People who sew, knit or nurse at home want a low rocking chair that leaves both elbows free. Chairs with arms get in their way, and plain stools neither rock nor support the back. We want an armless rocking chair for one adult that looks at home among dark red-brown Victorian furniture, with its turned and moulded details. The sitter may stay in it for hours, so air must pass through the seat and the back. It must be light enough to carry from window to fire with one hand.

It stands on flat wooden or carpeted floors in heated rooms, where the air swings between dry in winter and damp in summer. The sitter rocks it with the feet and often perches on the front edge to reach for something. It must come back to rest by itself and must not creep across the floor.

A small furniture shop will make it. The shop price should be about 900 euros, which leaves 450 euros for making it.

| Target | Value |
|---|---|
| Volume | 300 a year |
| Load on the seat | 1,100 N |
| Push backward at the top of the back | 300 N |
| Seat height at the front, chair empty | 440 mm at most |
| Elbow room | nothing beside the sitter higher than 150 mm above the seat |
| Rocking from the seated rest position | at least 10 degrees each way, returning unaided |
| Sitting on the front edge | no tipping with 600 N placed 60 mm behind the edge and a forward pull of 20 N |
| Slope of the empty seat | within 3 degrees of level |
| Length on the floor, at rest | 880 mm at most |
| Mass | 6 kg at most |
| Cost of making | 450 euros at most |

The designer's answer:

**What the sitter does to the chair**

Four cases size the chair: 1,100 N on the seat, carried at worst on the runners' tails; 300 N pushing the top of the back; 600 N near the front edge; and the racking of every stroke. I take the common centre of gravity of chair and sitter at about 600 mm above the floor. With the feet lifted, the weight falls about 240 mm behind the seat's front edge. With the feet on the floor it falls about 310 mm behind it.

**How round the runners are**

The chair returns only if the runners' radius exceeds the height of the centre of gravity. At 1,050 mm and 80 kg, the moment at 5 degrees is 785 N × 0.45 m × sin 5° = 31 N m. A radius of 750 mm gives 10 N m, and a sitter 100 mm higher in the body would bring that down to 3. A radius of 1,500 mm gives 62 N m, which is hard work for the feet.

**Balanced for the sitter, not for the showroom**

The curve's centre lies 245 mm behind the seat's front edge, almost over a sitter with lifted feet, who therefore rides level. With the feet down the chair reclines about 8 degrees (65/450).

The empty chair carries its weight further back, so it leans 7.1 degrees. Bringing it within 3 degrees would move the centre back by about 650 × (tan 7.1° − tan 3°) = 47 mm. The sitter with lifted feet would then pitch 52/450, or 7 degrees, forward. That leaves the buyer a question to answer before release: may the empty chair lean 7.1 degrees? If not, the centre must move back at least those 47 mm, and the front edge, the stops and the forward rock be worked out again. The front foot's socket would then nearly break through the sole, so legs and runners would have to be redrawn too.

The curve runs 12 degrees forward and 21 back from a level seat. From there the sole goes on straight to the runner's ends, and these flats are the stops. Without them, a sitter on the front edge who lifts the feet would pitch 185/450, or 22 degrees, and a curve on a nose of 50 mm would end at 15. At 12 degrees that sitter's weight falls 185 × cos 12° − 450 × sin 12° = 87 mm ahead of the flat's beginning. The nose therefore reaches 115 mm past the front foot, so that its flat bears for 123 mm. With 600 N on the edge the chair already lies on this flat while the feet are down, so lifting them starts no swing.

At the back, the flat halts the chair with the sitter's weight about 225 mm ahead of the tail's end. A tail 100 mm longer would exceed the floor length allowed and raise the bending at the rear foot by a third.

**Holding the back without arms**

The 300 N push acts on the back's top rail, 576 mm above the middle of the seat's thickness, which gives 86 N m for each post. If the seat joint had to resist this over its 22 mm height, it would see a couple of about 3,900 N. Heavier posts would not help that joint. Full arms would, but they take the elbow room.

So a curved brace at each hip joins the seat's edge to the post and closes a triangle. Its line passes 83 mm from the joint, so it pulls with 86/0.083 = 1,040 N. It is glued, with one screw into the seat and one into the post. It ends 124 mm above the seat.

The posts are 25 × 35 mm at the seat and run on downward as the rear legs. Just above the brace, 150 N × 0.44 m gives 66 N m, or about 15 MPa with the reeds on their front deducted.

**A seat and back that breathe**

A solid seat 22 mm thick would fill the opening with about 1.6 kg of maple and bring the chair to 6.9 kg. Upholstery would stop the air. Hand-woven cane meets both needs: 2.5 mm strand in 5 mm holes at 16 mm pitch, or 17 mm across the back, with a 5 mm binder over the holes.

The seat frame is four rails, each with its grain along its length, joined by two 10 × 50 mm dowels at each corner. The dowels sit 5 mm off centre, toward the side rails. That leaves about 6 mm of wood between their holes and the leg sockets; centred, they would leave 2 mm.

The back has four rails bowed to a radius of 1,700 mm. The middle two hold the cane panel, closed at the sides by two narrow strips. Above and below the panel stand rows of five turned spindles.

Dry winters and damp summers move the wood across its grain. The widest joint that resists this is the top rail's 67 mm tenon: for each percent of moisture it moves up to 0.35%, or 0.23 mm. Whether the glue survives the yearly swing is not shown, and needs a climate test before release.

**Runners cut from the board**

With the sitter rocked fully back, each tail carries 550 N at a lever of 0.30 m, or 165 N m at the rear foot. The runner is 26 mm wide and 43 mm deep there, and the socket takes wood out of it. I estimate 30 MPa in the sole, still to be tested.

Steam-bent runners would keep the grain along the curve, but bent pieces spring back by differing amounts, and two unequal runners make the chair creep. Runners routed to one template stay alike. Whether that keeps the chair in its place on bare wood and on carpet needs a rocking trial. Their grain rises 10 degrees toward the tail, so the sole crosses it at 11 degrees at the tail's end instead of 21. The nose pays for this with 22 degrees. With 1,100 N on the front edge and the feet lifted, it carries 550 N × 0.115 m = 63 N m at the front foot. I estimate 14 MPa in the sole there, still to be tested.

**Legs and stretchers**

The front legs are turned to 38 mm and splay by 3 degrees. Their shoulders, not the ends of their tenons, carry the weight. Two stretchers on each side and one between each pair of legs take the racking. Cross pins keep the runners on when the chair is lifted.

**What 300 a year and 450 euros allow**

Hand caning takes a large share of the cost, so the woodwork has to be simple to repeat.

- Every wooden piece that the shop makes is maple, stained red-brown except for the hidden cane pegs. Mahogany would bring the colour itself, but at a higher price. Maple's fine grain holds beads of 3 mm radius and the spindles' 8 mm necks.
- Posts, rails, braces and runners are routed to templates, with the grain of posts and braces along their chord. Inside corners keep a cutter's radius, except where the seat is notched for the posts.
- The back rails share one bow, and the two panel rails are one piece, turned over.
- Legs, spindles and the front stretcher are turned. The five less visible stretchers are 16 mm dowel rod with turned ends.
- Sockets are bored in jigs. Both sockets of a runner have the same slant.

Cane, binder, beech dowels and screws (4.5 × 40 and 4.5 × 30 mm) are bought.

**Gluing up in a workable order**

1. Build the back panel upward from the lowest rail.
2. Join the front legs with their stretcher, then drive the seat's front rail on. The splayed legs start under 1 mm short of home and close as it goes down.
3. Glue panel, rear seat rail and rear stretcher between the posts.
4. Add the side rails and side stretchers, then the front frame. The stretchers' free ends are sprung inward by under 1 mm.
5. Glue and screw on the braces, and cover the screws with buttons.
6. Glue on the runners, then drill through and pin them.
7. Stain and varnish, weave both panels, peg the corner holes, and tone the cane.

Steps 2 and 4 need wet glue and quick hands. They should be rehearsed dry.

**Check against the brief**

| Target | Verdict |
|---|---|
| 300 a year | not shown; templates and jigs suit it, but the hours for 300 chairs, hand caning above all, must be set against the shop's |
| 1,100 N on the seat | to be tested; the runner under the rear socket is the place to watch |
| 300 N on the back | to be tested; 1,040 N in each brace |
| Seat height | met, 394 mm |
| Elbow room | met, 124 mm |
| Rocking | met: at worst 12 − 0.6 = 11.4 degrees forward, feet lifted, and 21 − 8 = 13 back, feet down, before the stops |
| Front edge | met by working, with the load acting at seat height: the weight falls 106 mm behind the nose's end, and 653 N × 0.106 m = 69 N m, or about 200 N at seat height |
| Empty seat | missed, 7.1 degrees back |
| Length | met, about 845 mm |
| Mass | met, 5.41 kg |
| Cost | not costed; served by stained maple, dowel rod and shared templates, but the caning must be timed and the whole chair priced before release |

Two more weak spots remain. A sitter on the front edge with the feet lifted has only 123 − 87 = 36 mm left before the weight passes the nose's end, and must keep the feet on the floor to reach further. The buyer must say whether a warning will do for that; if not, the nose must be lengthened. Backward, the stops halt the sitter's own rocking, but a steady push can still tip the chair over its tails: 785 N × 0.225 m = 177 N m, or about 200 N at the top of the back. Whether the free chair must stand the full 300 N is for the buyer to say before release; the floor length leaves only 35 mm for longer tails.

Before release, the stops' blow on the runners must also be tested, above all at the nose, where the sole crosses the grain most steeply. In the model, the curve's centre has not been moved back. The lean also lowers the empty chair to 949 mm overall, against 983 mm with the seat level.

design.py (build123d, millimetres) builds the pieces and their assembly, and ends with product, the parts list, where each made piece names the folder of its shop programs. Its other words: bodies: what moves as one, the first standing still; joins: how the copies of a body hold; flexible: thin and springy; rocks: how it rocks; order: each copy with the way it comes from, and how far; show: about six seconds of the product at work; in_place: wound, tied or threaded where it sits; carries: the load of its use; yearly: how many are made in a year; spec: the ratings, loads, sizes and flows of such a product.

FILE: design.py
"""Armless sewing rocker in stained maple, with a hand-caned seat and back."""
from functools import cache
from math import atan2, copysign, cos, degrees, hypot, radians, sin, sqrt, tan

from build123d import *

# Sizes hold with the seat level: y runs back from its front edge, z up from the floor.

# Joints
PLAY, ROOM = 0.1, 1  # for glue: off each pin and cheek, and under each pin's end
EASE = 2  # radius of eased edges
DOWEL_D, DOWEL_L = 10, 50  # stock beech dowel 10 x 50
DOWEL_SHIFT = 5  # into the side rails, to keep clear of the leg sockets
SCREW_D, SEAT_SCREW_L, POST_SCREW_L = 4.5, 40, 30  # countersunk wood screws 4.5 x 40 and 4.5 x 30
PILOT_D, CLEARANCE = 3.2, 0.5
BUTTON_D, BUTTON_SUNK, BUTTON_DOME = 10, 4, 2.5  # over the screws' heads
CROSS_PIN_D, CROSS_PIN_DOWN = 5, 9  # through runner and tenon

# Cane
STRAND, PAIR, BINDER = 2.5, 7, 5  # widths of a stock fine strand, a pair and the stock binder
LAYER, BINDER_T = 0.3, 0.7
CANE_HOLE, BUNDLE = 5, 4.6  # a hole, and the strands in it
PEG_D, PEG_L = 3, 15  # wedges the cane's ends in a corner hole
PITCH, BACK_PITCH = 16, 17  # of the meshes; across the back they are wider
MARGIN = 11.5  # from a row of holes to the opening

# Seat
SEAT_H, SEAT_T, SEAT_W, SEAT_CORNER = 360, 22, 450, 14
SEAT_Z = SEAT_H - SEAT_T
EAR, HIP_Y, HIP_R, SEAT_BOW = 5, 257, 100, 24  # it stands past the posts; its sides turn in; its rear edge bows out
JOINT_Y, DOWEL_X = (70, 374), ((188, 208), (177, 197))  # at both ends of the side rails
CANE_Y, SEAT_ROWS, SEAT_COLUMNS, CANE_BOW = 46, 22, (22, 20), 16
OPENING_R, UNDER_R = 8, 4
THUMB_R, THUMB_STEP, THUMB_PILOT, THUMB_END = 10, 2, 12, 190  # thumbnail moulding

# Posts
POST_W, POST_D, POST_Y, SPAN = 25, 35, 405, 363
POST_X = (SPAN + POST_W) / 2
POST_R, REAR_LEG_R, RAKE, POST_TIP = 900, 1300, 13, 30  # they curve back and taper above and below the seat
POST_TOP, POST_CAP = 432, 16  # along the back; drop of the rounded top
REEDS, BEAD_R, QUIRK = 4, 3, 1  # the rails' beads have the same radius, and the same groove between them
HOUSING, NOTCH_H = 4, SEAT_T + 2 * PLAY  # the seat bears on the floor of this notch
SEAT_TENON_T, SEAT_TENON_H, SEAT_TENON_R = 12, 20, 3.5  # from the notch on into the post, against the pull of the back
ROOT_R, ROOT_SINK = 2, 21  # at the root of the foot's tenon, and the countersink that clears it

# Back: its heights run along the rake, from where the posts become straight
RAIL_T, RAIL_H, CREST_H, SETBACK, BOW_R = 18, 35, 77, 8, 1700
BOW_Y = -sqrt(BOW_R**2 - SPAN**2 / 4)  # centre of the bow, from the front corners of a rail
BACK_COLUMNS, BACK_ROWS = 20, 14
SPINDLES, SPINDLE_PITCH, SPINDLE_L = 5, 60, 68
SPINDLE_PIN_D, SPINDLE_PIN_L, SOCKET_SINK = 8, 12, 9
TENON_T, TENON_L, SHOULDER = 8, 16, 5
STRIP_W, STRIP_L, SLIT = 20, BACK_ROWS * PITCH - 2 * MARGIN, 2.5  # the caning strips stand clear of the posts
STRIP_TENON_W, STRIP_TENON_L = 14, 18  # the corner holes of the cane go through them
PANEL_Z, PANEL_H = 132, STRIP_L + 2 * RAIL_H
CREST_Z, LOW_Z = (PANEL_Z + way * (PANEL_H / 2 + SPINDLE_L) for way in (1, -1))
CREST, PANEL_RAIL, LOW_RAIL = (CREST_H, (2, 2), False), (RAIL_H, (1, 0), True), (RAIL_H, (1, 1), False)  # height, beads at each edge, caned

# Hip braces: (y, z) in the side view, from the front of the post
BRACE_T, BRACE_ANGLE, SCROLL_R, NOOK_R = 17, 5, 16, 3.5
BRACE_R, BELLY_R = 122, 600  # of the grooved edge and the lower edge
SCROLLS = ((-110, SEAT_Z + SEAT_T / 2), (31, 468))
SWEEP = ((-108, 375), (-5, 468))  # ends of the grooved edge
FLUTE_D, FLUTE_DEEP, FLUTE_PITCH = 3.175, 1.2, 5.8  # an eighth-inch ball cutter

# Legs and stretchers
LEG_X, LEG_Y, SPLAY, LEG_RAKE, FOOT_Z = 198, 33, 3, 3.5, 63
LEG_PIN_D, LEG_PIN_L, FOOT_PIN_D, FOOT_PIN_L = 19, 16, 16, 22  # tenons in the seat and in the runners
SPOT_D, SPOT_DEEP = 28, 1.2  # faces square to the leg, on which its shoulders bear
LEG_D, ROD_D = 38, 16
PIN_D, PIN_L, SIDE_PIN_L, TAPER_L = 15, 19, 21, 4  # ends of the stretchers
FRONT_Z, REAR_Z, SIDE_Z = 201, 212, (246, 154)

# Runners
RUNNER_W, NOSE, NOSE_TOP, NOSE_R, LAND = 26, 115, 97, 50, 19
RUNNER_R, RUNNER_DEEP, TAIL, TAIL_DEEP = 1050, 45, 295, 31
STOPS = (-12, 21)  # degrees forward and back from a level seat, where the curve ends and the sole runs on straight
RUNNER_GRAIN = 10  # the grain rises at this angle toward the tail, which carries the sitter on the backward rock
CENTRE_Y = 245  # of the runners' curve, over a sitter with lifted feet; with feet on the floor the chair reclines
LEAN = 7.1  # the empty chair rests so far back, with its weight under that centre

# Turnings: (place along the axis, diameter), and the crest's diameter where an arc leads there
SPINDLE = [(2.5, 8), (17.5, 8, 16.5), (20.5, 8), (28.5, 12.5, 9.5), (SPINDLE_L / 2, 13, 16)]
STRETCHER, STRETCHER_BALL = [(9, 19), (13, 19, 20.5), (16.5, 19, 18), (19.5, 20, 20.5), (31, 22, 25.5), (94, 18.5), (104, 18, 24), (180, ROD_D)], 26
LEG_L = (SEAT_Z - FOOT_Z) / cos(radians(SPLAY)) / cos(radians(LEG_RAKE))
LEG = [(SPOT_DEEP, 27), (-11, 25), (-37, 27, 32), (-45.5, 27, 32), (-52, 25, 29), (-77, 32.5, LEG_D), (-90, 37.5, 36.5),
       (-195, 35, LEG_D), (-204, 29.5, 33.5), (-212, 30, 33.5), (-LEG_L - SPOT_DEEP, 24, 28.5)]

# Places, for the right side
FLIP = Rot(Y=180)
REST = Pos(0, CENTRE_Y, RUNNER_R) * Rot(X=-LEAN) * Pos(0, -CENTRE_Y, -RUNNER_R)
SEAT, POST = Pos(Z=SEAT_Z), Pos(POST_X, POST_Y)
BACK = Pos(0, POST_Y + POST_R * (1 - cos(radians(RAKE))), SEAT_H + POST_R * sin(radians(RAKE))) * Rot(X=-RAKE)
RAILS = BACK * Pos(Y=SETBACK)
PANEL = RAILS * Pos(Z=PANEL_Z)
BRACE = Pos(POST_X + POST_W / 2, POST_Y - ROOM) * Rot(Z=BRACE_ANGLE)
LEG_TILT = Rot(-LEG_RAKE, -SPLAY, 0)
LEG_TOP, UP_LEG = Pos(LEG_X, LEG_Y, SEAT_Z) * LEG_TILT, Plane(LEG_TILT).z_dir


def on_leg(z):
    """The front leg's axis at a height."""
    return LEG_TOP.position + UP_LEG * ((z - SEAT_Z) / UP_LEG.Z)


def on_post(z):
    """The middle of the post's tapering leg at a height."""
    depth = POST_D + (POST_TIP - POST_D) * ((SEAT_Z - z) / (SEAT_Z - FOOT_Z)) ** 2
    return Vector(POST_X, POST_Y + REAR_LEG_R - sqrt(REAR_LEG_R**2 - (SEAT_Z - z) ** 2) + depth / 2, z)


def bow(x, depth=0):
    """y of a back rail's front face, or of a layer behind it."""
    return BOW_Y + sqrt((BOW_R + depth) ** 2 - x * x)


def facing(at, way):
    """A place whose z points that way."""
    return Plane(at, z_dir=way).location


def across(v):
    return Vector(-v.X, v.Y, v.Z)


def left(place):
    """The left side's counterpart of a place."""
    plane = Plane(place)
    return Plane(across(plane.origin), -across(plane.x_dir), across(plane.z_dir)).location


def both(*places):
    return [q for p in places for q in (p, left(p))]


def spread(count, pitch):
    return [(k - (count - 1) / 2) * pitch for k in range(count)]


FRONT_FOOT, REAR_FOOT = on_leg(FOOT_Z), on_post(FOOT_Z)
TOE_IN, STRIDE = degrees(atan2((FRONT_FOOT - REAR_FOOT).X, (REAR_FOOT - FRONT_FOOT).Y)), hypot(*tuple(REAR_FOOT - FRONT_FOOT)[:2])
RUNNER = Pos(FRONT_FOOT.X, FRONT_FOOT.Y) * Rot(Z=TOE_IN)
FEET = [RUNNER.inverse() * Pos(foot) * LEG_TILT for foot in (FRONT_FOOT, REAR_FOOT)]  # both sockets of a runner are bored at the leg's slant
FOOT_PINS = [Pos(RUNNER_W / 2, y, z) * Rot(Y=90) for _, y, z in ((foot * Pos(Z=-CROSS_PIN_DOWN)).position for foot in FEET)]
SIDE_WAYS = [(on_post(z) - on_leg(z)).normalized() for z in SIDE_Z]
SIDE_ENDS = [(on_leg(z) + way * LEG_D / 2, on_post(z) - way * POST_D / 2) for z, way in zip(SIDE_Z, SIDE_WAYS)]
FRONT_END, REAR_END = on_leg(FRONT_Z) - (LEG_D / 2, 0, 0), on_post(REAR_Z) - (POST_W / 2, 0, 0)
SPINDLE_AT = [(x, bow(x, RAIL_T / 2)) for x in spread(SPINDLES, SPINDLE_PITCH)]
BACK_X, BACK_Z = spread(BACK_COLUMNS + 1, BACK_PITCH), spread(BACK_ROWS + 1, PITCH)
REED_X = spread(REEDS - 1, (POST_W + QUIRK) / REEDS)
MORTISES = [(LOW_Z - RAIL_H / 2, RAIL_H), *[(PANEL_Z + z, RAIL_H) for z in spread(2, PANEL_H - RAIL_H)], (CREST_Z + CREST_H / 2, CREST_H)]
STRIP_X = SPAN / 2 - SLIT - STRIP_W / 2
STRIP = Pos(STRIP_X, bow(STRIP_X, RAIL_T / 2)) * Rot(Z=-degrees(STRIP_X / BOW_R))  # on the panel, flush with the bow
DOWELS = [Pos(x, y + way * DOWEL_SHIFT, SEAT_T / 2) * Rot(X=90) for y, xs, way in zip(JOINT_Y, DOWEL_X, (1, -1)) for x in xs]
BRACE_SCREWS = [Pos(BRACE_T - BUTTON_SUNK, y, z) * Rot(Y=90) for y, z in SCROLLS]


def bores(piece, *holes):
    """Holes that a jig bores, as the piece sees them: (mouth, with z out of the wood; diameter; depth)."""
    return [(piece.inverse() * mouth, d, depth) for mouth, d, depth in holes]


def pilot(head, length, through):
    """For a screw that first passes through so much of another piece."""
    return head * Pos(Z=-through), PILOT_D, length - through + ROOM


def pin_hole(k):
    return RUNNER * FOOT_PINS[k] * Pos(Z=(FOOT_PIN_D - RUNNER_W) / 2 + ROOM), CROSS_PIN_D, FOOT_PIN_D + 2 * ROOM


LEG_BORES = bores(LEG_TOP, pin_hole(0), (facing(FRONT_END, (-1, 0, 0)), PIN_D, PIN_L + ROOM),
                  *[(facing(a, b - a), PIN_D, SIDE_PIN_L + ROOM) for a, b in SIDE_ENDS])
POST_BORES = bores(POST, pin_hole(1), pilot(BRACE * BRACE_SCREWS[1], POST_SCREW_L, BRACE_T - BUTTON_SUNK - SCROLLS[1][0] * tan(radians(BRACE_ANGLE))),
                   *[(facing(b, a - b), PIN_D, SIDE_PIN_L + ROOM) for a, b in SIDE_ENDS])
SEAT_PILOT = bores(SEAT, pilot(BRACE * BRACE_SCREWS[0], SEAT_SCREW_L, BRACE_T - BUTTON_SUNK))
LEG_SOCKET, LEG_SOCKET_L = SEAT.inverse() * LEG_TOP * FLIP, SPOT_DEEP + LEG_PIN_L + ROOM / 2
FOOT_SOCKET_L = SPOT_DEEP + FOOT_PIN_L + ROOM


def bore(holes):
    for mouth, d, depth in holes:
        with Locations(mouth):
            Hole(d / 2, depth)


def rounding(r=BEAD_R, pilot_d=QUIRK):
    """What a rounding cutter takes from a face at y = 0, the wood lying below."""
    with BuildSketch() as cut:
        Rectangle(2 * r + pilot_d, 2 * r)
        with Locations(*[(x, -r) for x in spread(2, 2 * r + pilot_d)]):
            Circle(r, mode=Mode.SUBTRACT)
    return cut.sketch


# Turned pieces
def turning(rows):
    """Half the section of a turned piece, its axis along y."""
    with BuildSketch() as half:
        with BuildLine():
            at = (0, rows[0][0])
            for y, d, *crest in [*rows, (rows[-1][0], 0), (rows[0][0], 0)]:
                if crest:
                    ThreePointArc(at, (crest[0] / 2, (at[1] + y) / 2), (d / 2, y))
                elif at != (d / 2, y):
                    Line(at, (d / 2, y))
                at = (d / 2, y)
        make_face()
    return half.face()


def turned(rows):
    with BuildPart() as piece:
        with BuildSketch(Plane.XZ):
            add(turning(rows))
        revolve(axis=Axis.Z)
    return piece.part


def pin_rows(shoulder, d, length):
    """A round tenon with a lead-in; a negative length points down."""
    return [(shoulder, d - PLAY), (shoulder + length - copysign(1, length), d - PLAY), (shoulder + length, d - PLAY - 2)]


def with_pins(half, shoulder, d=PIN_D, length=PIN_L, middle=()):
    """The rows of a whole turning from those of one half: a pin at each end, and perhaps a ball in the middle."""
    rows = [*half, *pin_rows(shoulder, d, length)]
    other = [(-a[0], a[1], *b[2:]) for a, b in zip(rows, [*rows[1:], ()])]
    return [*other[::-1], rows[0] + middle, *rows[1:]]


def rod_rows(length, pin):
    return with_pins([(length / 2 - TAPER_L, ROD_D)], length / 2, length=pin)


SPINDLE_ROWS = with_pins(SPINDLE, SPINDLE_L / 2, SPINDLE_PIN_D, SPINDLE_PIN_L)
STRETCHER_ROWS = with_pins(STRETCHER, FRONT_END.X, middle=(STRETCHER_BALL,))
UPPER_ROWS, LOWER_ROWS = (rod_rows((b - a).length, SIDE_PIN_L) for a, b in SIDE_ENDS)
REAR_ROWS = rod_rows(SPAN, PIN_L)
LEG_ROWS = [*pin_rows(LEG[0][0], LEG_PIN_D, LEG_PIN_L)[::-1], *LEG, *pin_rows(LEG[-1][0], FOOT_PIN_D, -FOOT_PIN_L)]
BUTTON_ROWS = [(0, BUTTON_D - PLAY), (BUTTON_SUNK, BUTTON_D - PLAY), (BUTTON_SUNK + BUTTON_DOME, 0, 0.75 * BUTTON_D)]


def make_spindle():
    return turned(SPINDLE_ROWS)


def make_front_stretcher():
    return turned(STRETCHER_ROWS)


def make_upper_stretcher():
    return turned(UPPER_ROWS)


def make_lower_stretcher():
    return turned(LOWER_ROWS)


def make_rear_stretcher():
    return turned(REAR_ROWS)


def make_button():
    return turned(BUTTON_ROWS)


def make_cane_peg():
    return turned([(0, PEG_D - PLAY), (-PEG_L, PEG_D - PLAY)])


def make_runner_pin():
    return turned([(0, CROSS_PIN_D - PLAY), (-RUNNER_W, CROSS_PIN_D - PLAY)])


@cache
def make_right_leg():
    with BuildPart() as leg:
        add(turned(LEG_ROWS))
        bore(LEG_BORES)
    return leg.part


def make_left_leg():
    return mirror(make_right_leg(), Plane.YZ)


# Posts and back
def post_outline():
    """Side view, without the foot's tenon."""
    top, cap = (tuple((POST.inverse() * BACK * Pos(0, y, z)).position)[1:] for y, z in ((0, POST_TOP), (POST_TIP, POST_TOP - POST_CAP)))
    toe, heel = ((REAR_FOOT.Y - POST_Y + y, FOOT_Z) for y in spread(2, POST_TIP))
    knee = SEAT_H + POST_R * tan(radians(RAKE / 2))
    with BuildSketch() as outline:
        with BuildLine():
            for y, low, high in ((0, toe, top), (POST_D, heel, cap)):
                TangentArc((y, SEAT_Z), low, tangent=(0, -1))
                FilletPolyline((y, SEAT_Z), (y, knee), high, radius=POST_R)
            Line(toe, heel)
            RadiusArc(top, cap, POST_D)
        make_face()
    return outline.face()


def post_mortises():
    with BuildSketch(POST.inverse() * RAILS * Plane.YZ.offset(SPAN / 2).location) as mortises:
        for z, height in MORTISES:
            with Locations((RAIL_T / 2, z)):
                SlotOverall(height - 2 * SHOULDER, TENON_T, rotation=90)
    return mortises.sketch


def seat_tenon(way=1, play=PLAY):
    """Its section at the end of the seat's rear rail; without play, that of its mortise."""
    with BuildSketch(Plane.YZ.offset(way * (SPAN / 2 + HOUSING))) as tenon:
        with Locations((POST_Y + POST_D / 2, SEAT_T / 2)):
            RectangleRounded(SEAT_TENON_T - 2 * play, SEAT_TENON_H - 2 * play, SEAT_TENON_R - play)
    return tenon.sketch


POST_SOCKET = POST.inverse() * facing(REAR_END, (-1, 0, 0))


@cache
def make_right_post():
    own = POST.inverse()
    with BuildPart() as post:
        with BuildSketch(Plane.YZ):
            add(post_outline())
        extrude(amount=POST_W / 2, both=True)
        fillet(post.faces().filter_by(Axis.X).edges().group_by(Axis.Z)[1:-1], BEAD_R)
        with Locations(own * RUNNER * FEET[1]):
            Cylinder((FOOT_PIN_D - PLAY) / 2, 2 * (FOOT_PIN_L + ROOM))
        split(bisect_by=Plane.XY.offset(FOOT_Z - FOOT_PIN_L))
        fillet(post.faces().filter_by(Plane.XY).sort_by(Axis.Z)[1].inner_wires()[0].edges(), ROOT_R)
        with BuildSketch(own * BACK * Pos(POST_X, 0, POST_TOP + ROOM) * Rot(Z=180)):  # the reeds fade out where the post curves
            with Locations(*[(x, 0) for x in REED_X]):
                add(rounding())
        extrude(amount=LOW_Z - RAIL_H - POST_TOP, mode=Mode.SUBTRACT)
        extrude(post_mortises(), TENON_L + ROOM, (1, 0, 0), mode=Mode.SUBTRACT)
        with Locations((-POST_W / 2, POST_D / 2, SEAT_Z + NOTCH_H / 2)):
            Box(2 * HOUSING, 2 * POST_D, NOTCH_H, mode=Mode.SUBTRACT)
        extrude(own * SEAT * seat_tenon(play=0), TENON_L + ROOM, (1, 0, 0), mode=Mode.SUBTRACT)
        with Locations(POST_SOCKET):
            Hole(PIN_D / 2, PIN_L + ROOM)
        bore(POST_BORES)
    return post.part


def make_left_post():
    return mirror(make_right_post(), Plane.YZ)


def quirks(height, beads):
    """Where the rounding cutter runs along a rail: off one edge, between the beads, off the other edge."""
    near, far = ([k * (2 * BEAD_R + QUIRK) - QUIRK / 2 for k in range(count + 1)] for count in beads)
    return near + [height - z for z in far[::-1]]


def rail_tenon(height, way):
    with BuildSketch(Plane.YZ.offset(way * SPAN / 2)) as tenon:
        with Locations((RAIL_T / 2, height / 2)):
            SlotOverall(height - 2 * SHOULDER - 2 * PLAY, TENON_T - 2 * PLAY, rotation=90)
    return tenon.sketch


def strip_tenon(play=PLAY):
    """Its section; without play, that of its mortise."""
    return SlotOverall(STRIP_TENON_W - 2 * play, TENON_T - 2 * play, mode=Mode.PRIVATE)


def back_rail(height, beads, caned):
    """Bowed about a centre in front of it; the spindles' sockets are in the edge at z = 0."""
    centre, half = Axis((0, BOW_Y, 0), (0, 0, 1)), degrees(SPAN / BOW_R)
    with BuildPart() as rail:
        with BuildSketch(Plane.YZ.location * Pos(bow(0), 0), mode=Mode.PRIVATE) as section:
            Rectangle(RAIL_T, height, align=Align.MIN)
            fillet(section.vertices().group_by(Axis.X)[-1], EASE)
            with Locations(*[(0, z) for z in quirks(height, beads)]):
                add(rounding(), rotation=90, mode=Mode.SUBTRACT)
        revolve(section.sketch.rotate(centre, -half), centre, 2 * half)
        Box(SPAN, SPAN, SPAN, mode=Mode.INTERSECT)
        for way in (1, -1):
            extrude(rail_tenon(height, way), TENON_L, (way, 0, 0))
        with Locations(*[Pos(x, y) * FLIP for x, y in SPINDLE_AT]):
            CounterSinkHole(SPINDLE_PIN_D / 2, SOCKET_SINK / 2, SPINDLE_PIN_L + ROOM, 90)
        if caned:
            with Locations(*[Pos(x, 0, height - MARGIN) * Rot(X=90) for x in BACK_X]):
                Hole(CANE_HOLE / 2)
            with BuildSketch(*both(Pos(Z=height) * STRIP)):
                add(strip_tenon(0))
            extrude(amount=-STRIP_TENON_L - ROOM, mode=Mode.SUBTRACT)
    return rail.part


def make_crest_rail():
    return back_rail(*CREST)


def make_panel_rail():
    return back_rail(*PANEL_RAIL)


def make_low_rail():
    return back_rail(*LOW_RAIL)


STRIP_BORES = bores(STRIP, *[(Pos(BACK_X[-1], bow(BACK_X[-1]), z) * Rot(X=90), CANE_HOLE, RAIL_T + ROOM) for z in BACK_Z])


def make_caning_strip():
    """Tenoned between the panel rails, it carries the side holes of the back; eased so that it does not cut the cane."""
    with BuildPart() as strip:
        with BuildSketch():
            RectangleRounded(STRIP_W, RAIL_T, EASE)
        extrude(amount=STRIP_L / 2, both=True)
        with BuildSketch():
            add(strip_tenon())
        extrude(amount=STRIP_L / 2 + STRIP_TENON_L, both=True)
        bore(STRIP_BORES)
    return strip.part


# Seat
def seat_holes():
    """The four rows of cane holes, going round; each starts at a corner."""
    front, rear = (n * PITCH / 2 for n in SEAT_COLUMNS)
    r = (rear**2 + CANE_BOW**2) / (2 * CANE_BOW)
    side = [(front + (rear - front) * k / SEAT_ROWS, CANE_Y + k * PITCH) for k in range(SEAT_ROWS + 1)]
    arc = [(-x, side[-1][1] + CANE_BOW - r + sqrt(r * r - x * x)) for x in spread(SEAT_COLUMNS[1] + 1, PITCH)]
    return [[(x, CANE_Y) for x in spread(SEAT_COLUMNS[0] + 1, PITCH)[:-1]], side[:-1], arc[:-1], [(-x, y) for x, y in side[:0:-1]]]

def seat_edge():
    """The outer edge, from ear to ear round the front; a flat on each side takes the brace."""
    x, y, _ = BRACE.position
    slope = tan(radians(BRACE_ANGLE))
    half = [(SEAT_W / 2, 0), (x + (y - HIP_Y) * slope, HIP_Y), (x + EAR, y - EAR / slope), (x + EAR, POST_Y)]
    with BuildLine() as edge:
        FilletPolyline([(-x, y) for x, y in half[::-1]] + half, radius=[HIP_R, HIP_R, SEAT_CORNER, SEAT_CORNER, HIP_R, HIP_R])
    return edge.wire()


@cache
def seat_plan():
    front, right, rear, other = seat_holes()
    end, ear = SPAN / 2 + HOUSING, BRACE.position.X + EAR
    with BuildSketch() as opening:
        with BuildLine():
            Polyline(other[0], front[0], right[0], rear[0])
            ThreePointArc(rear[0], rear[len(rear) // 2], other[0])
        make_face()
        offset(amount=-MARGIN, kind=Kind.INTERSECTION)
        fillet(opening.vertices(), OPENING_R)
    with BuildSketch() as plan:
        with BuildLine():
            add(seat_edge())
            for way in (1, -1):
                Polyline((way * ear, POST_Y), (way * end, POST_Y), (way * end, POST_Y + POST_D))
            ThreePointArc((end, POST_Y + POST_D), (0, POST_Y + POST_D + SEAT_BOW), (-end, POST_Y + POST_D))
        make_face()
        add(opening.sketch, mode=Mode.SUBTRACT)
    return plan.face()

def is_rim(edge):
    """All of the seat's outer edge but the corners that the posts take."""
    return edge.center().Y < POST_Y - ROOM or edge.length > SPAN


def thumb_path():
    """The axis of the moulding cutter, round the front of the seat."""
    path = seat_edge().offset_2d(THUMB_PILOT / 2 - THUMB_STEP, side=Side.RIGHT, closed=False)
    return Wire((path & Face.make_rect(2 * SEAT_W, 2 * THUMB_END)).edges())


@cache
def seat_frame():
    path = Pos(Z=SEAT_T - THUMB_STEP) * thumb_path()
    ends = [Plane(path @ t, Vector(0, 0, 1).cross(path % t), path % t) for t in (0, 1)]
    cutter = rounding(THUMB_R, THUMB_PILOT)
    with BuildPart() as seat:
        extrude(seat_plan(), SEAT_T, (0, 0, 1))
        fillet(seat.faces().sort_by(Axis.Z)[0].outer_wire().edges().filter_by(is_rim), UNDER_R)
        top = seat.faces().sort_by(Axis.Z)[-1]
        fillet([*top.outer_wire().edges().filter_by(is_rim), *top.inner_wires()[0].edges()], EASE)
        sweep(ends[0] * cutter, path, mode=Mode.SUBTRACT)
        for end in ends:  # the moulding runs out short of the braces
            revolve(end * cutter.split(Plane.YZ), Axis(end.origin, (0, 0, 1)), mode=Mode.SUBTRACT)
        with Locations(*[p for row in seat_holes() for p in row]):
            Hole(CANE_HOLE / 2)
        for way in (1, -1):
            extrude(seat_tenon(way), TENON_L, (way, 0, 0))
        with Locations(*both(LEG_SOCKET)):
            CounterBoreHole(LEG_PIN_D / 2, SPOT_D / 2, SPOT_DEEP, LEG_SOCKET_L)
        with Locations(*both(*DOWELS)):
            Hole(DOWEL_D / 2, DOWEL_L / 2 + ROOM)
        bore([(place, d, depth) for mouth, d, depth in SEAT_PILOT for place in both(mouth)])
    return seat.part


FRONT_BAND, REAR_BAND = (-SEAT_W, JOINT_Y[0]), (JOINT_Y[1], 2 * SEAT_W)


def seat_rail(start, end):
    """What lies between two joints of the seat frame."""
    with BuildPart() as rail:
        add(seat_frame())
        with Locations((0, (start + end) / 2)):
            Box(2 * SEAT_W, end - start, 3 * SEAT_T, mode=Mode.INTERSECT)
    return rail.solids().sort_by(Axis.X)[-1]


def make_seat_front_rail():
    return seat_rail(*FRONT_BAND)


@cache
def make_seat_right_rail():
    return seat_rail(*JOINT_Y)


def make_seat_left_rail():
    return mirror(make_seat_right_rail(), Plane.YZ)


def make_seat_rear_rail():
    return seat_rail(*REAR_BAND)


# Braces and runners
def brace_outline():
    low, high = map(Vector, SCROLLS)
    along, turn = (high - low).normalized() * SCROLL_R, degrees((high - low).length / 2 / BELLY_R)
    under = (low + along.rotate(Axis.Z, -90 - turn), high + along.rotate(Axis.Z, turn - 90))
    with BuildSketch() as outline:
        with BuildLine():
            RadiusArc(*SWEEP, -BRACE_R)
            Polyline(SWEEP[1], high, under[1])
            RadiusArc(under[1], under[0], BELLY_R)
            Polyline(under[0], low, SWEEP[0])
        make_face()
        with Locations(low, high):
            Circle(SCROLL_R)
        fillet([outline.vertices().sort_by_distance(p)[1] for p in SWEEP], NOOK_R)
    return outline.face()


def is_sweep(edge):
    return edge.geom_type == GeomType.CIRCLE and round(edge.radius) == BRACE_R


FLUTE_X = [BRACE_T / 2 + x for x in spread(2, FLUTE_PITCH)]


@cache
def make_right_brace():
    with BuildPart() as brace:
        with BuildSketch(Plane.YZ):
            add(brace_outline())
        extrude(amount=BRACE_T)
        swept = brace.edges().filter_by(is_sweep)
        _, y, z = swept[0].arc_center
        fillet([*brace.faces().sort_by(Axis.X)[-1].edges(), swept.sort_by(Axis.X)[0]], EASE)
        with Locations(*[Pos(x, y, z) * Rot(Y=90) for x in FLUTE_X]):
            Torus(BRACE_R + FLUTE_DEEP - FLUTE_D / 2, FLUTE_D / 2, mode=Mode.SUBTRACT)
        split(bisect_by=Plane.YZ.rotated((0, 0, -BRACE_ANGLE)))  # the flat that lies on the post
        with Locations(*BRACE_SCREWS):
            CounterSinkHole((SCREW_D + CLEARANCE) / 2, SCREW_D, BRACE_T, 90)
            Cylinder(BUTTON_D / 2, BUTTON_SUNK, align=(Align.CENTER, Align.CENTER, Align.MIN), mode=Mode.SUBTRACT)
    return brace.part


def make_left_brace():
    return mirror(make_right_brace(), Plane.YZ)


def runner_outline():
    """Side view from the front foot; each foot stands on a level land."""
    lowest, tail = CENTRE_Y - FRONT_FOOT.Y, STRIDE + TAIL
    stops = [lowest + RUNNER_R * sin(radians(angle)) for angle in STOPS]

    def sole(y, up=0):
        last = min(max(y, stops[0]), stops[1])  # the nearest place on the curve
        below = sqrt(RUNNER_R**2 - (last - lowest) ** 2)
        return y, RUNNER_R - below + (y - last) * (last - lowest) / below + up

    nose, ends = [sole(-NOSE), (-NOSE_TOP, FOOT_Z)], [sole(tail), sole(tail, TAIL_DEEP)]
    lands = [(y, FOOT_Z) for y in (LAND, STRIDE - LAND, STRIDE + LAND)]
    with BuildSketch() as outline:
        with BuildLine():
            Line(nose[0], sole(stops[0]))
            ThreePointArc(sole(stops[0]), sole(lowest), sole(stops[1]))
            Line(sole(stops[1]), ends[0])
            Line(*ends)
            RadiusArc(ends[1], lands[2], RUNNER_R)
            Line(lands[2], lands[1])
            ThreePointArc(lands[1], sole(lowest, RUNNER_DEEP), lands[0])
            Line(lands[0], nose[1])
            RadiusArc(*nose, NOSE_R)
        make_face()
        for corners, r in ((nose, 3), (lands, 30), (ends, 9)):
            fillet([outline.vertices().sort_by_distance(p)[0] for p in corners], r)
    return outline.face()


@cache
def make_right_runner():
    with BuildPart() as runner:
        with BuildSketch(Plane.YZ):
            add(runner_outline())
        extrude(amount=RUNNER_W / 2, both=True)
        fillet(runner.faces().filter_by(Axis.X).edges(), EASE)
        with Locations(FEET[0]):
            CounterBoreHole(FOOT_PIN_D / 2, SPOT_D / 2, SPOT_DEEP, FOOT_SOCKET_L)
        with Locations(FEET[1] * Pos(Z=ROOM)):
            CounterSinkHole(FOOT_PIN_D / 2, ROOT_SINK / 2 + ROOM, FOOT_SOCKET_L + ROOM, 90)
        with Locations(*FOOT_PINS):
            Hole(CROSS_PIN_D / 2, RUNNER_W)
    return runner.part


def make_left_runner():
    return mirror(make_right_runner(), Plane.YZ)


# Cane: bought as strand, and woven into the finished chair by hand
def back_holes():
    """The four rows of cane holes, going round; each starts at a corner."""
    half = [[(x, BACK_Z[0]) for x in BACK_X[:-1]], [(BACK_X[-1], z) for z in BACK_Z[:-1]]]
    return half + [[(-x, -z) for x, z in row] for row in half]


def on_seat(p, height):
    return Vector(p.X, p.Y, SEAT_T + height)


def on_back(p, height):
    return Vector(p.X, bow(p.X, -height), p.Y)


def strand(on, a, b, height, width=STRAND, thick=LAYER):
    """A length of cane from a to b, so far above the frame's face."""
    start, middle, end, beside = (on(p, height + thick / 2) for p in (a, (a + b) / 2, b, a + (b - a).normalized().rotate(Axis.Z, 90)))
    path = Edge.make_line(start, end) if (middle - (start + end) / 2).length < 0.01 else Edge.make_three_point_arc(start, middle, end)
    way = path % 0
    return Solid.sweep(Face.make_rect(width, thick, Plane(start, way.cross(beside - start).cross(way), way)), path)


def into_holes(line, holes, reach):
    """The corners of a diagonal's path: so far from each end it turns aside, crosses its neighbour and goes down the next hole."""
    a, b, way = line @ 0, line @ 1, line % 0
    first, last = (min(holes, key=lambda hole: (hole - p).length) for p in (a - way, b + way))
    return [first, a + way * reach, b - way * reach, last] if line.length > 2.5 * reach else [first, last]


def weave(on, rows, dx, dy, frame):
    """Pairs of strands both ways, then the two diagonals; they go down the holes, and loop from one to the next behind the frame."""
    rows = [[Vector(p) for p in row] for row in rows]
    holes = [p for row in rows for p in row]
    field, pair, steps = Face(Wire.make_polygon(holes)), spread(2, PAIR - STRAND), range(-2 * SEAT_ROWS, 2 * SEAT_ROWS)
    layers = [(Vector(0, dy), [(k * dx + e, 0) for k in steps for e in pair]), (Vector(dx, 0), [(0, k * dy + e) for k in steps for e in pair]),
              *[(Vector(way * dx, dy), [((k + 0.5) * dx, 0) for k in steps]) for way in (1, -1)]]
    strands, top = [], len(layers) * LAYER
    for k, (way, starts) in enumerate(layers):
        lines = Curve([Edge.make_line(holes[0] + p + way * steps[0], holes[0] + p + way * steps[-1]) for p in starts])
        paths = [into_holes(e, holes, way.length / 2) if way.X and way.Y else [e @ 0, e @ 1] for e in (lines & field).edges() if e.length > dx / 2]
        strands += [strand(on, a, b, k * LAYER) for path in paths for a, b in zip(path, path[1:])]
    for row in rows:
        corner, *others = (Plane(on(p, 0), z_dir=on(p, 0) - on(p, 1)) for p in row)
        strands += [Solid.make_cylinder(BUNDLE / 2, frame, hole) for hole in others]
        strands += (Solid.make_cylinder(BUNDLE / 2, frame, corner) - Solid.make_cylinder(PEG_D / 2, frame, corner)).solids()  # the ends, round the peg
        strands += [strand(on, a, b, -frame - BINDER_T, BUNDLE, BINDER_T) for a, b in zip(row[1::2], row[2::2])]
    for a, b in zip(holes, holes[1:] + holes[:1]):  # the binder covers the holes, and is looped down at each
        loop = (b - a).normalized().rotate(Axis.Z, 90) * (BINDER / 2 + LAYER)
        strands += [strand(on, a, b, top, BINDER, BINDER_T), strand(on, a - loop, a + loop, top + BINDER_T, thick=BINDER_T)]
    return Part(strands)


def make_seat_cane():
    return weave(on_seat, seat_holes(), PITCH, PITCH, SEAT_T)


def make_back_cane():
    return weave(on_back, back_holes(), BACK_PITCH, PITCH, RAIL_T)


# Standard parts
def make_wood_screw(d, length):
    with BuildPart() as screw:
        add(turned([(0, 2 * d), (-d / 2, d), (1.2 * d - length, d), (-length, 0.3)]))
        Box(2 * d, d / 4, d / 2, mode=Mode.SUBTRACT)
    return screw.part


def make_dowel():
    # drawn without its glue flutes
    with BuildPart() as dowel:
        Cylinder(DOWEL_D / 2, DOWEL_L)
        chamfer(dowel.edges().filter_by(GeomType.CIRCLE), 1.5)
    return dowel.part


if __name__ == "__main__":
    spindle, panel_rail, strip = make_spindle(), make_panel_rail(), make_caning_strip()
    upper, lower, button, peg, pin, dowel = make_upper_stretcher(), make_lower_stretcher(), make_button(), make_cane_peg(), make_runner_pin(), make_dowel()
    seat_screw, post_screw = make_wood_screw(SCREW_D, SEAT_SCREW_L), make_wood_screw(SCREW_D, POST_SCREW_L)
    sides = [facing((a + b) / 2, b - a) for a, b in SIDE_ENDS]
    heads = both(*[BRACE * p for p in BRACE_SCREWS])
    corners = [SEAT * Pos(on_seat(Vector(row[0]), PEG_L - SEAT_T)) for row in seat_holes()]
    corners += [PANEL * Pos(on_back(Vector(row[0]), PEG_L - RAIL_T)) * Rot(X=90) for row in back_holes()]
    assembly = Compound(children=[
        REST * SEAT * make_seat_front_rail(),  # Seat front rail-1
        REST * SEAT * make_seat_right_rail(),  # Seat right rail-1
        REST * SEAT * make_seat_left_rail(),  # Seat left rail-1
        REST * SEAT * make_seat_rear_rail(),  # Seat rear rail-1
        *[REST * SEAT * p * dowel for p in both(*DOWELS)],  # Dowel
        REST * POST * make_right_post(),  # Right post-1
        REST * left(POST) * make_left_post(),  # Left post-1
        REST * RAILS * Pos(Z=CREST_Z) * make_crest_rail(),  # Crest rail-1
        *[REST * PANEL * turn * Pos(Z=-PANEL_H / 2) * panel_rail for turn in (FLIP, Rot())],  # Panel rail
        REST * RAILS * Pos(Z=LOW_Z) * FLIP * make_low_rail(),  # Low rail-1
        *[REST * RAILS * Pos(x, y, z) * spindle for z in (CREST_Z - SPINDLE_L / 2, LOW_Z + SPINDLE_L / 2) for x, y in SPINDLE_AT],  # Spindle
        *[REST * PANEL * turn * STRIP * strip for turn in (Rot(), FLIP)],  # Caning strip
        REST * LEG_TOP * make_right_leg(),  # Right leg-1
        REST * left(LEG_TOP) * make_left_leg(),  # Left leg-1
        REST * Pos(0, FRONT_END.Y, FRONT_Z) * Rot(Y=90) * make_front_stretcher(),  # Front stretcher-1
        REST * Pos(0, REAR_END.Y, REAR_Z) * Rot(Y=90) * make_rear_stretcher(),  # Rear stretcher-1
        *[REST * p * upper for p in both(sides[0])],  # Upper stretcher
        *[REST * p * lower for p in both(sides[1])],  # Lower stretcher
        REST * RUNNER * make_right_runner(),  # Right runner-1
        REST * left(RUNNER) * make_left_runner(),  # Left runner-1
        *[REST * p * pin for p in both(*[RUNNER * p for p in FOOT_PINS])],  # Runner pin
        REST * BRACE * make_right_brace(),  # Right brace-1
        REST * left(BRACE) * make_left_brace(),  # Left brace-1
        *[REST * p * seat_screw for p in heads[:2]],  # Seat screw
        *[REST * p * post_screw for p in heads[2:]],  # Post screw
        *[REST * p * button for p in heads],  # Button
        REST * SEAT * make_seat_cane(),  # Seat cane-1
        REST * PANEL * make_back_cane(),  # Back cane-1
        *[REST * p * peg for p in corners],  # Cane peg
    ])


def copies(name, *numbers):
    return [f"{name}-{n}" for n in numbers]


def glued(names, *others):
    return [[a, b, "glue"] for a in names for b in others]


def put(names, way, travel=50):
    return {"put": names, "from": list(Vector(way).normalized().rotate(Axis.X, -LEAN)), "travel": travel}


def put_both(name, number, way):
    """A copy on the right side, and the next one on the left."""
    return [put(copies(name, number), way), put(copies(name, number + 1), across(Vector(way)))]


WOOD = ["Seat front rail", "Seat right rail", "Seat left rail", "Seat rear rail", "Right post", "Left post", "Crest rail", "Panel rail", "Low rail",
        "Spindle", "Caning strip", "Right leg", "Left leg", "Front stretcher", "Rear stretcher", "Upper stretcher", "Lower stretcher",
        "Right runner", "Left runner", "Runner pin", "Right brace", "Left brace", "Button"]
STAIN = "mahogany"  # a red-brown stain under varnish, put on the glued-up chair; the cane is toned to match
RIGHT, FRONT, REAR, DOWN = (1, 0, 0), (0, -1, 0), (0, 1, 0), (0, 0, -1)
UP_BACK, BEHIND, BRACE_OUT, RUNNER_OUT = Plane(BACK).z_dir, Plane(BACK).y_dir, Plane(BRACE).x_dir, Plane(RUNNER).x_dir
POSTS, LEGS, BRACES, RUNNERS = (["Right " + name, "Left " + name] for name in ("post-1", "leg-1", "brace-1", "runner-1"))
SIDE_RAILS, TOP_ROW, LOW_ROW = ["Seat right rail-1", "Seat left rail-1"], copies("Spindle", *range(1, 6)), copies("Spindle", *range(6, 11))
product = {
    "name": "Caned sewing rocker",
    "yearly": 300,
    "pieces": {
        **{name: {"folder": name.lower().replace(" ", "_"), "material": "maple", "finish": STAIN} for name in WOOD},
        "Cane peg": {"folder": "cane_peg", "material": "maple", "finish": "maple"},
        "Seat cane": {"bought": f"hank of chair cane, {STRAND} mm strand, 82 m, with {BINDER} mm binder", "material": "rattan", "finish": STAIN, "flexible": True, "grams": 80},
        "Back cane": {"bought": f"hank of chair cane, {STRAND} mm strand, 50 m, with {BINDER} mm binder", "material": "rattan", "finish": STAIN, "flexible": True, "grams": 50},
        "Dowel": {"bought": "wood dowel 10 x 50, beech, fluted", "material": "beech", "finish": "beech", "grams": 2.6},
        "Seat screw": {"bought": f"WOOD {SCREW_D}x{SEAT_SCREW_L}"},
        "Post screw": {"bought": f"WOOD {SCREW_D}x{POST_SCREW_L}"}},
    "bodies": {"chair": ["Seat front rail-1"]},
    "joins": [
        *glued(copies("Dowel", 1, 2, 3, 4) + SIDE_RAILS + LEGS, "Seat front rail-1"),
        *glued(copies("Dowel", 5, 6, 7, 8) + SIDE_RAILS + POSTS, "Seat rear rail-1"),
        *glued(TOP_ROW, "Crest rail-1", "Panel rail-1"), *glued(LOW_ROW, "Panel rail-2", "Low rail-1"),
        *glued(copies("Caning strip", 1, 2), "Panel rail-1", "Panel rail-2"),
        *glued(copies("Cane peg", 1, 2, 3, 4), "Seat cane-1"), *glued(copies("Cane peg", 5, 6, 7, 8), "Back cane-1"),
        *glued(["Crest rail-1", "Panel rail-1", "Panel rail-2", "Low rail-1", "Rear stretcher-1"], *POSTS),
        *glued(LEGS, "Front stretcher-1"),
        *[join for n, rail, leg, post, brace, runner in zip((1, 2), SIDE_RAILS, LEGS, POSTS, BRACES, RUNNERS) for join in (
            *glued(copies("Dowel", n, n + 2, n + 4, n + 6), rail),
            *glued([f"Upper stretcher-{n}", f"Lower stretcher-{n}", runner], leg, post),
            # each pin's hole is drilled through again once the runner is glued on, so that it lines up
            *glued(copies("Runner pin", n), runner, leg), *glued(copies("Runner pin", n + 2), runner, post),
            *glued([rail, post, *copies("Button", n, n + 2)], brace))]],
    "rocks": {"axis": [1, 0, 0], "centre": [0, CENTRE_Y, RUNNER_R], "range": [-13, 19]},  # to the stops at the ends of the runners' curve, back and forward
    "order": [
        {"group": "panel", "steps": [
            {"put": ["Low rail-1"]}, put(LOW_ROW, UP_BACK), put(["Panel rail-2"], UP_BACK), put(copies("Caning strip", 1, 2), UP_BACK),
            put(["Panel rail-1"], UP_BACK), put(TOP_ROW, UP_BACK), put(["Crest rail-1"], UP_BACK)]},
        # the legs splay: they start under 1 mm short of home on the stretcher's pins, and close on it as the rail is driven down
        {"group": "front", "steps": [
            {"put": ["Left leg-1"]}, put(["Front stretcher-1"], RIGHT), put(["Right leg-1"], RIGHT), put(["Seat front rail-1"], UP_LEG + across(UP_LEG))]},
        {"put": ["Left post-1"]}, put(["@panel"], RIGHT), put(["Seat rear rail-1", "Rear stretcher-1"], RIGHT), put(["Right post-1"], RIGHT),
        put(copies("Dowel", 5, 6, 7, 8), FRONT), put(SIDE_RAILS, FRONT), put(copies("Dowel", 1, 2, 3, 4), FRONT),
        *put_both("Upper stretcher", 1, -SIDE_WAYS[0]), *put_both("Lower stretcher", 1, -SIDE_WAYS[1]),
        # the side stretchers toe in toward the rear: their free ends are sprung inward by under 1 mm to start them in the legs
        put(["@front"], FRONT),
        put(BRACES[:1], BRACE_OUT), put(BRACES[1:], across(BRACE_OUT)),
        *put_both("Seat screw", 1, BRACE_OUT), *put_both("Post screw", 1, BRACE_OUT),
        *put_both("Button", 1, BRACE_OUT), *put_both("Button", 3, BRACE_OUT),
        put(RUNNERS[:1], -UP_LEG), put(RUNNERS[1:], across(-UP_LEG)), *put_both("Runner pin", 1, RUNNER_OUT), *put_both("Runner pin", 3, RUNNER_OUT),
        {"put": ["Seat cane-1"], "in_place": "threaded"}, put(copies("Cane peg", 1, 2, 3, 4), DOWN),
        {"put": ["Back cane-1"], "in_place": "threaded"}, put(copies("Cane peg", 5, 6, 7, 8), BEHIND)],
    "show": [{"move": {"rock": angle}, "seconds": seconds} for angle, seconds in ((-11, 0.9), (12, 1.3), (-8, 1.3), (7, 1.3), (0, 1))],
    "carries": [{"on": ["Seat cane-1"], "newtons": 1100}],
    "spec": {"size": [None, None, 949], "grams": 5410, "loads": [{"on": "Crest rail-1", "newtons": 300, "way": list(REAR)}]},
}
